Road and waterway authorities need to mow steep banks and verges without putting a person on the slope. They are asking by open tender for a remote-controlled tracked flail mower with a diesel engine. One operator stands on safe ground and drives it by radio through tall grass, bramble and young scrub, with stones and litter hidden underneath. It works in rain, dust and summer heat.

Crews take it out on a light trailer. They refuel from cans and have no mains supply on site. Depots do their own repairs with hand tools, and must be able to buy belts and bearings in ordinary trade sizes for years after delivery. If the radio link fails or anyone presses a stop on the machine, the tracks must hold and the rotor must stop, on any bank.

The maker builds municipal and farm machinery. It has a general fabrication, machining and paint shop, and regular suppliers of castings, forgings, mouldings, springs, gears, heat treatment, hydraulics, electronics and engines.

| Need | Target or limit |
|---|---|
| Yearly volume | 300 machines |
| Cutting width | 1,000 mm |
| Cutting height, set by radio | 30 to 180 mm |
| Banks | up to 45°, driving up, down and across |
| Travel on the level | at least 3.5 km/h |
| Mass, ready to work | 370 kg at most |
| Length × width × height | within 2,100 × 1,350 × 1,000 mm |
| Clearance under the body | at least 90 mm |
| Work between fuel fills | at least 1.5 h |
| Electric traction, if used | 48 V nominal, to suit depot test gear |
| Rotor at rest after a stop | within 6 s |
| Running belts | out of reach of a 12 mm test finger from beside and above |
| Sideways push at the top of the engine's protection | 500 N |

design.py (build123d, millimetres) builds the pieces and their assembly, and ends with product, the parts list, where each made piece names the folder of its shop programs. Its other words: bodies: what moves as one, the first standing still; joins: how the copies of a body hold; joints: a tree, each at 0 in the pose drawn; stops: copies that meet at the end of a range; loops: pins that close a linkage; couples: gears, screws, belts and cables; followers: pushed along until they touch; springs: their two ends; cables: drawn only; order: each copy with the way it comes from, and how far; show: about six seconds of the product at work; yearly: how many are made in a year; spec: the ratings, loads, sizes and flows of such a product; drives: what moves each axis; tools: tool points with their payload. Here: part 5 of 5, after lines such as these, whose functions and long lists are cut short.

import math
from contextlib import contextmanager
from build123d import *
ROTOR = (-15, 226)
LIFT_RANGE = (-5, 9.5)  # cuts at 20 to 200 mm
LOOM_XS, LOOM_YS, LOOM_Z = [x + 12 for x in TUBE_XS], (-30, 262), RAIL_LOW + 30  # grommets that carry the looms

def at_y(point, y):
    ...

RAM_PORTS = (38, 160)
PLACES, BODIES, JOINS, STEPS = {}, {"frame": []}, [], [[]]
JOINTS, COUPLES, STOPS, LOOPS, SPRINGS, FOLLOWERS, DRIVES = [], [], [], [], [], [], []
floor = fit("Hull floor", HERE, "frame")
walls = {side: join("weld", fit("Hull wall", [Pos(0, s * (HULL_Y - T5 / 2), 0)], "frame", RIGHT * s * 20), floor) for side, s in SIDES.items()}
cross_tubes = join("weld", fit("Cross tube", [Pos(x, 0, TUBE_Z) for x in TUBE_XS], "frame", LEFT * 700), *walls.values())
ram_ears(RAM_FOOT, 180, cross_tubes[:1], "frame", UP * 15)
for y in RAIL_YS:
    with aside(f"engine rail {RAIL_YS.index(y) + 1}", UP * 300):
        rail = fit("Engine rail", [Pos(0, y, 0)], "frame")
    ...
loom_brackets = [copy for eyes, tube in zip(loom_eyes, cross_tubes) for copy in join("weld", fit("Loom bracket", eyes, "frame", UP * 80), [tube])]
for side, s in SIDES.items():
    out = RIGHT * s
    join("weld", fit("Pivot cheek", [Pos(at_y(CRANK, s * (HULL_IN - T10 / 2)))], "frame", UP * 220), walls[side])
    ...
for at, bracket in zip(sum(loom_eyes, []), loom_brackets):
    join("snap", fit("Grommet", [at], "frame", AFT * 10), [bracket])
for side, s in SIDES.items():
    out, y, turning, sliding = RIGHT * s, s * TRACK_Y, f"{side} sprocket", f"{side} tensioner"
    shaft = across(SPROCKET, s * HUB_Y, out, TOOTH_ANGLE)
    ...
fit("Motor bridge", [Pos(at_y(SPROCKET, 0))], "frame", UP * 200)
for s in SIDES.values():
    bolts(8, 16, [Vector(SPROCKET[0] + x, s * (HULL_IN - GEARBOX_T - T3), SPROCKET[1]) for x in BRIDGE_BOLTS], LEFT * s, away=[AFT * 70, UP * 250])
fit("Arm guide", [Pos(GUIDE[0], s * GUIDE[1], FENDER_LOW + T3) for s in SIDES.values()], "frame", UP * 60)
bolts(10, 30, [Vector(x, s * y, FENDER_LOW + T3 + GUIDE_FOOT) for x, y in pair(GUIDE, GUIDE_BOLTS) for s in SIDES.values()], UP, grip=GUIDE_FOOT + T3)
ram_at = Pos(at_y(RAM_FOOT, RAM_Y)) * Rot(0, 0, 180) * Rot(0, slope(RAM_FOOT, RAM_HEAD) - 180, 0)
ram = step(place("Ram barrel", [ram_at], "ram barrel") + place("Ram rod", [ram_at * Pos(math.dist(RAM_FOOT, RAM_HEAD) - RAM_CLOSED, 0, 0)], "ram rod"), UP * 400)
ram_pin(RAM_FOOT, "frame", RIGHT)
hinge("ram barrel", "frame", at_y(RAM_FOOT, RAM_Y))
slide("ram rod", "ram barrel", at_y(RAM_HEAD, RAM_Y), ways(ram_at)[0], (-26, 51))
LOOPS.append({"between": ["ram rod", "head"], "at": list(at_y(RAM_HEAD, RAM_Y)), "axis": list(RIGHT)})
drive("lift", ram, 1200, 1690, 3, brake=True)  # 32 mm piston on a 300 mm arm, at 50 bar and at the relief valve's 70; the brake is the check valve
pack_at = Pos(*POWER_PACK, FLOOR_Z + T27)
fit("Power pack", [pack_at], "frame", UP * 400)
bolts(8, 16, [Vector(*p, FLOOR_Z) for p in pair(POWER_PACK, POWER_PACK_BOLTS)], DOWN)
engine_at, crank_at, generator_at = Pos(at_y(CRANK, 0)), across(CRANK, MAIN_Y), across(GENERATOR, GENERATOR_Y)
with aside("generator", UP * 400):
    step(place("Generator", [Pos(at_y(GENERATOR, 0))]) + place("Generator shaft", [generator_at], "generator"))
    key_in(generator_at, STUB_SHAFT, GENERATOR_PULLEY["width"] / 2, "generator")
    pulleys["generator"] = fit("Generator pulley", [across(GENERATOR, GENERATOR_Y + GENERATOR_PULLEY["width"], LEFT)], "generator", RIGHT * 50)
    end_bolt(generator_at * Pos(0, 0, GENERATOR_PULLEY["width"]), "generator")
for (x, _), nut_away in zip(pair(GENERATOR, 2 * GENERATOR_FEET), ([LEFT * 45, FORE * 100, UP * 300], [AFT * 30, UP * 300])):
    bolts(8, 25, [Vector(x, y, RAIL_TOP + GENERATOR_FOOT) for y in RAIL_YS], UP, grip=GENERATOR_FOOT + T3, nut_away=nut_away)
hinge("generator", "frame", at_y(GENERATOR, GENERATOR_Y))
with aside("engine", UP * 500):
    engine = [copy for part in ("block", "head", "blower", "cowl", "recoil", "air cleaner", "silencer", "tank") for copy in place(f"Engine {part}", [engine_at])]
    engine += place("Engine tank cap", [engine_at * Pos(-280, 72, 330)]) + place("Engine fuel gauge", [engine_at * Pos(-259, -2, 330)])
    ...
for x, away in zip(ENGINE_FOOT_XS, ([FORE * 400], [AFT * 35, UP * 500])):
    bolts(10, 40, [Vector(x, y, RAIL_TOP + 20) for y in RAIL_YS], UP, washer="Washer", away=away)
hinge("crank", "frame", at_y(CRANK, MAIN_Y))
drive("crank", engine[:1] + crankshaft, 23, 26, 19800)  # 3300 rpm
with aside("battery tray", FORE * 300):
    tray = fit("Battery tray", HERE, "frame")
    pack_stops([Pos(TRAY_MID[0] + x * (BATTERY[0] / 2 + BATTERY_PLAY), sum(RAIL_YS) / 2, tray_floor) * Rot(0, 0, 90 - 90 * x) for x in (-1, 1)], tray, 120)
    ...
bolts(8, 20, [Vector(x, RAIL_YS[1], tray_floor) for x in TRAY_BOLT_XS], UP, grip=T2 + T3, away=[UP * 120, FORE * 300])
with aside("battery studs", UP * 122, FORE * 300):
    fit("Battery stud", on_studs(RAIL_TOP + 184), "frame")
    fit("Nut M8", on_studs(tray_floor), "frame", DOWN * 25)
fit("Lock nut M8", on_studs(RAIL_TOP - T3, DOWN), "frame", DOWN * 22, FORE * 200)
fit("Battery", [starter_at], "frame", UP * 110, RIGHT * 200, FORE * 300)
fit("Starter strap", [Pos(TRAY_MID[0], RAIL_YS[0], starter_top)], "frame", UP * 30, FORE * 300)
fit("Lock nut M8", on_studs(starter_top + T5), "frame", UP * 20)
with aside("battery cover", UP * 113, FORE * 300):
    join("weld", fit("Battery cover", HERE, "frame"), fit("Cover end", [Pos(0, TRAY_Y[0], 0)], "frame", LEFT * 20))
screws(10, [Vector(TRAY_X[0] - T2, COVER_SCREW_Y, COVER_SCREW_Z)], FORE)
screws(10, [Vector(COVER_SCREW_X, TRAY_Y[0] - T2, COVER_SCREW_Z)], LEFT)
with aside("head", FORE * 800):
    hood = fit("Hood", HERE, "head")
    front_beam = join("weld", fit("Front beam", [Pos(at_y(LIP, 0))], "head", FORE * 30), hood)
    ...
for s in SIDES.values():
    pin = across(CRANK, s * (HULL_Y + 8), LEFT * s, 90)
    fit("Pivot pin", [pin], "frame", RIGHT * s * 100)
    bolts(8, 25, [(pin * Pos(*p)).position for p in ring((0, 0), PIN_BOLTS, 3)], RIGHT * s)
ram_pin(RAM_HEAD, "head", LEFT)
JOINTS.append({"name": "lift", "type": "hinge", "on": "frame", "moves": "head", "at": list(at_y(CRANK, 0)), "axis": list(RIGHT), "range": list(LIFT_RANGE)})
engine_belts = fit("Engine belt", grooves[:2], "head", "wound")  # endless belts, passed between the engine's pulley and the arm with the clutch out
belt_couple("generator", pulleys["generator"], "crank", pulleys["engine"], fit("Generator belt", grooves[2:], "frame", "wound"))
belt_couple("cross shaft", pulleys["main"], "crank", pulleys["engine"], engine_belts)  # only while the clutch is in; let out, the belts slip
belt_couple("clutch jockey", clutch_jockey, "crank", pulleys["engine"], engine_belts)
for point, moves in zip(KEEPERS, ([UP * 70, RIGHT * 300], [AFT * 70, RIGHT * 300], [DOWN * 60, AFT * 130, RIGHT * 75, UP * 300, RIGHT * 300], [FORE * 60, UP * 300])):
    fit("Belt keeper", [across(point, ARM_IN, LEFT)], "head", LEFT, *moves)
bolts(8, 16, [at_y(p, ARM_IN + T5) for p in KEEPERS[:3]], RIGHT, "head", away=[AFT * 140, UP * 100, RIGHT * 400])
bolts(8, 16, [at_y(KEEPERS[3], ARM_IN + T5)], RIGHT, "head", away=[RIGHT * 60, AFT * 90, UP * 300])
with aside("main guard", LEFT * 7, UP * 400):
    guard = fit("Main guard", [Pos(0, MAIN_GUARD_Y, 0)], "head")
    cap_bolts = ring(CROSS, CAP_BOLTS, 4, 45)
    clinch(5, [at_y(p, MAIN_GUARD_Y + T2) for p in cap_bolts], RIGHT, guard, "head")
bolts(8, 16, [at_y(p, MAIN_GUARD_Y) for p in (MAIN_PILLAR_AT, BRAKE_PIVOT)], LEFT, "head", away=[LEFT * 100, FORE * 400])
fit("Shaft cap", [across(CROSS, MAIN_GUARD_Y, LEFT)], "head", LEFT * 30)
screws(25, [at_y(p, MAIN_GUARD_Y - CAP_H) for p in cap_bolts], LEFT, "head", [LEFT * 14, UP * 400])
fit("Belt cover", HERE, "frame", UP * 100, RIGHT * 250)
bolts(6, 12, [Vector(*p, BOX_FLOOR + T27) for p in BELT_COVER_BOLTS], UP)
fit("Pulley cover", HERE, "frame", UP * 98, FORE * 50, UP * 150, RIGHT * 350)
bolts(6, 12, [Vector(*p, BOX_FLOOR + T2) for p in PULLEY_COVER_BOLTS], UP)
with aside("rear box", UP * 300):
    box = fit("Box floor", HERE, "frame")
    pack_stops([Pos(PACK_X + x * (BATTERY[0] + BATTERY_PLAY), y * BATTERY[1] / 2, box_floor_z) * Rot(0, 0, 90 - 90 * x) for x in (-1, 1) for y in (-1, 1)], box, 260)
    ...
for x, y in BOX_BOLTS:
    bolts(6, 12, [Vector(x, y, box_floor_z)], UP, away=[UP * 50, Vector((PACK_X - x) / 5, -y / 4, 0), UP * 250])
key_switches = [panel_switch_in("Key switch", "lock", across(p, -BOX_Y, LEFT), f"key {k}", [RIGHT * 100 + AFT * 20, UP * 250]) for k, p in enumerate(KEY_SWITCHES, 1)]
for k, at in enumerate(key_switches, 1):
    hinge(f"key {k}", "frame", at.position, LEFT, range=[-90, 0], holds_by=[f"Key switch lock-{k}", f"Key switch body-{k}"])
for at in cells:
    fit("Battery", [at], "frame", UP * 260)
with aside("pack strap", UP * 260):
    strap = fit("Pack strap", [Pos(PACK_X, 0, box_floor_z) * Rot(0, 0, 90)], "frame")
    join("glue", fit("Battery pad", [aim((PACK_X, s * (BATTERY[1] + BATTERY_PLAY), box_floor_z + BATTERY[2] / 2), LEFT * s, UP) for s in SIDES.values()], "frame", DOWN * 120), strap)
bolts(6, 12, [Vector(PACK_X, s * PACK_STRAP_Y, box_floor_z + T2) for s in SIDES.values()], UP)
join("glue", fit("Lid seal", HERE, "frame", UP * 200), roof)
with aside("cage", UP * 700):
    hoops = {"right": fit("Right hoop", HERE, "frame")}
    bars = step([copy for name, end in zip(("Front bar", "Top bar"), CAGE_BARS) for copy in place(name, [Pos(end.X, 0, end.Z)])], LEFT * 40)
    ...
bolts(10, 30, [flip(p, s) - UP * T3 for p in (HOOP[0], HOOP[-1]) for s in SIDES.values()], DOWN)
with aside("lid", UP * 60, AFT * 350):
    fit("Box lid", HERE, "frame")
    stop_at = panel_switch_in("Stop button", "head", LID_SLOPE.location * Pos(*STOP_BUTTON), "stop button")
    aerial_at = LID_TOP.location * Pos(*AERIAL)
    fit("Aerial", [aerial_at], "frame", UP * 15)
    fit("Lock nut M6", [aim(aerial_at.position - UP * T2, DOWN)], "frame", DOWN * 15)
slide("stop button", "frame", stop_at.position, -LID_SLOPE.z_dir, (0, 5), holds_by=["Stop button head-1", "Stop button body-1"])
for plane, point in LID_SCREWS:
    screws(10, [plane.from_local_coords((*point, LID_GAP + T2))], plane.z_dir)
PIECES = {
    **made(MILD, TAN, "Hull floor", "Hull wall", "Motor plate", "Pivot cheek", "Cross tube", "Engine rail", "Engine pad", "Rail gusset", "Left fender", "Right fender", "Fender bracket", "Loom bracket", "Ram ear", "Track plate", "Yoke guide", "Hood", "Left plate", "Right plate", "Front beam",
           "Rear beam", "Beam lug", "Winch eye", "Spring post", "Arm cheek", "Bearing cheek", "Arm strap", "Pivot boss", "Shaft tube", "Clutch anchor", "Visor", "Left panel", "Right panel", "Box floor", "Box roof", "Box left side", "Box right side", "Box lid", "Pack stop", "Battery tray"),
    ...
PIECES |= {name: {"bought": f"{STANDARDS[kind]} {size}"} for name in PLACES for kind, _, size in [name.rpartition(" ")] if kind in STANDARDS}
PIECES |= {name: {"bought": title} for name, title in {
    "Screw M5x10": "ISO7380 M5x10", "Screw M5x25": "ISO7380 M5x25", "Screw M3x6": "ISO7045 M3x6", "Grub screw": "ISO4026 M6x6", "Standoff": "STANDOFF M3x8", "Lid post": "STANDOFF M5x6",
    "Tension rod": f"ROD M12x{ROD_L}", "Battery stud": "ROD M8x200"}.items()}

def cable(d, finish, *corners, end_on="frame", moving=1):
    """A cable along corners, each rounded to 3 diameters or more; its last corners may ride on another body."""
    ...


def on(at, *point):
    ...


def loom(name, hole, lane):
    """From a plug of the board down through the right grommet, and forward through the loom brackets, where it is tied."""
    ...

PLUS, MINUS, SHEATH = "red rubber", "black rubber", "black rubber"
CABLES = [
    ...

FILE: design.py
    cable(6, SHEATH, *loom("clutch", (-7, 7), ())[:-1], (1030, 260, 305), (980, LOOM_YS[1], LOOM_Z), (440, LOOM_YS[1], LOOM_Z), (340, 240, 225), on(clutch_at, 29, 55, 0), on(clutch_at, 29, 22, 0), end_on="clutch case", moving=2),
    # hydraulic hoses, the oil tank's return hose, fuel hose, breather hose, injection pipe
    cable(12, SHEATH, on(pack_at, -16, 35, 195), on(pack_at, -16, 130, 195), on(ram_at, RAM_PORTS[0], 0, 120), on(ram_at, RAM_PORTS[0], 0, 31), end_on="ram barrel", moving=2),
    cable(12, SHEATH, on(pack_at, -38, 35, 195), on(pack_at, -38, 130, 195), on(ram_at, RAM_PORTS[1], 0, 115), on(ram_at, RAM_PORTS[1], 0, 31), end_on="ram barrel", moving=2),
    cable(12, SHEATH, *[on(pack_at, *p) for p in ((10, 0, 484), (10, 0, 525), (-70, -8, 505), (-70, 0, 440), (-70, -8, 300), (-95, -15, 195), (-50, -15, 195))]),
    cable(9, SHEATH, *[on(engine_at, *p) for p in ((-262, -108, 175), (-268, -120, 40), (-232, -80, 40), (-232, -35, 102), (-170, -35, 102))]),
    cable(12, SHEATH, *[on(engine_at, *p) for p in ((-20, -70, 322), (-20, -130, 330), (-40, -150, 272), (0, -125, 272))]),
    cable(5, "steel", *[on(engine_at, *p) for p in ((-148, -35, 152), (-148, -35, 250), (-125, -88, 330), (0, -88, 362), (46, -35, 362), (38.3, -35, 334.5))]),
]

product = {
    "name": "Remote-controlled tracked flail mower",
    "yearly": 300,
    "pieces": PIECES,
    "bodies": BODIES,
    "joins": JOINS,
    "joints": JOINTS,
    "stops": STOPS,
    "loops": LOOPS,
    "couples": COUPLES,
    "followers": FOLLOWERS,
    "springs": SPRINGS,
    "drives": DRIVES,
    "tools": [{"on": "Rotor tube-1", "at": list(at_y(ROTOR, 0)), "payload_kg": 0}],
    "cables": CABLES,
    "order": STEPS[0],
    "show": [
        {"move": {"lift": LIFT_RANGE[1], "clutch": -39}, "seconds": 2.5},
        {"move": {"lift": -3, "clutch": 0}, "seconds": 2.5},
        {"move": {"crank": 2160, "flap": 20, "left sprocket": -360, "right sprocket": -360}, "seconds": 2.4, "steady": True},
        {"move": {"crank": 2880, "lift": 0, "flap": 0}, "seconds": 1},
    ],
    "spec": {"grams": 370000, "volts": 48},
}
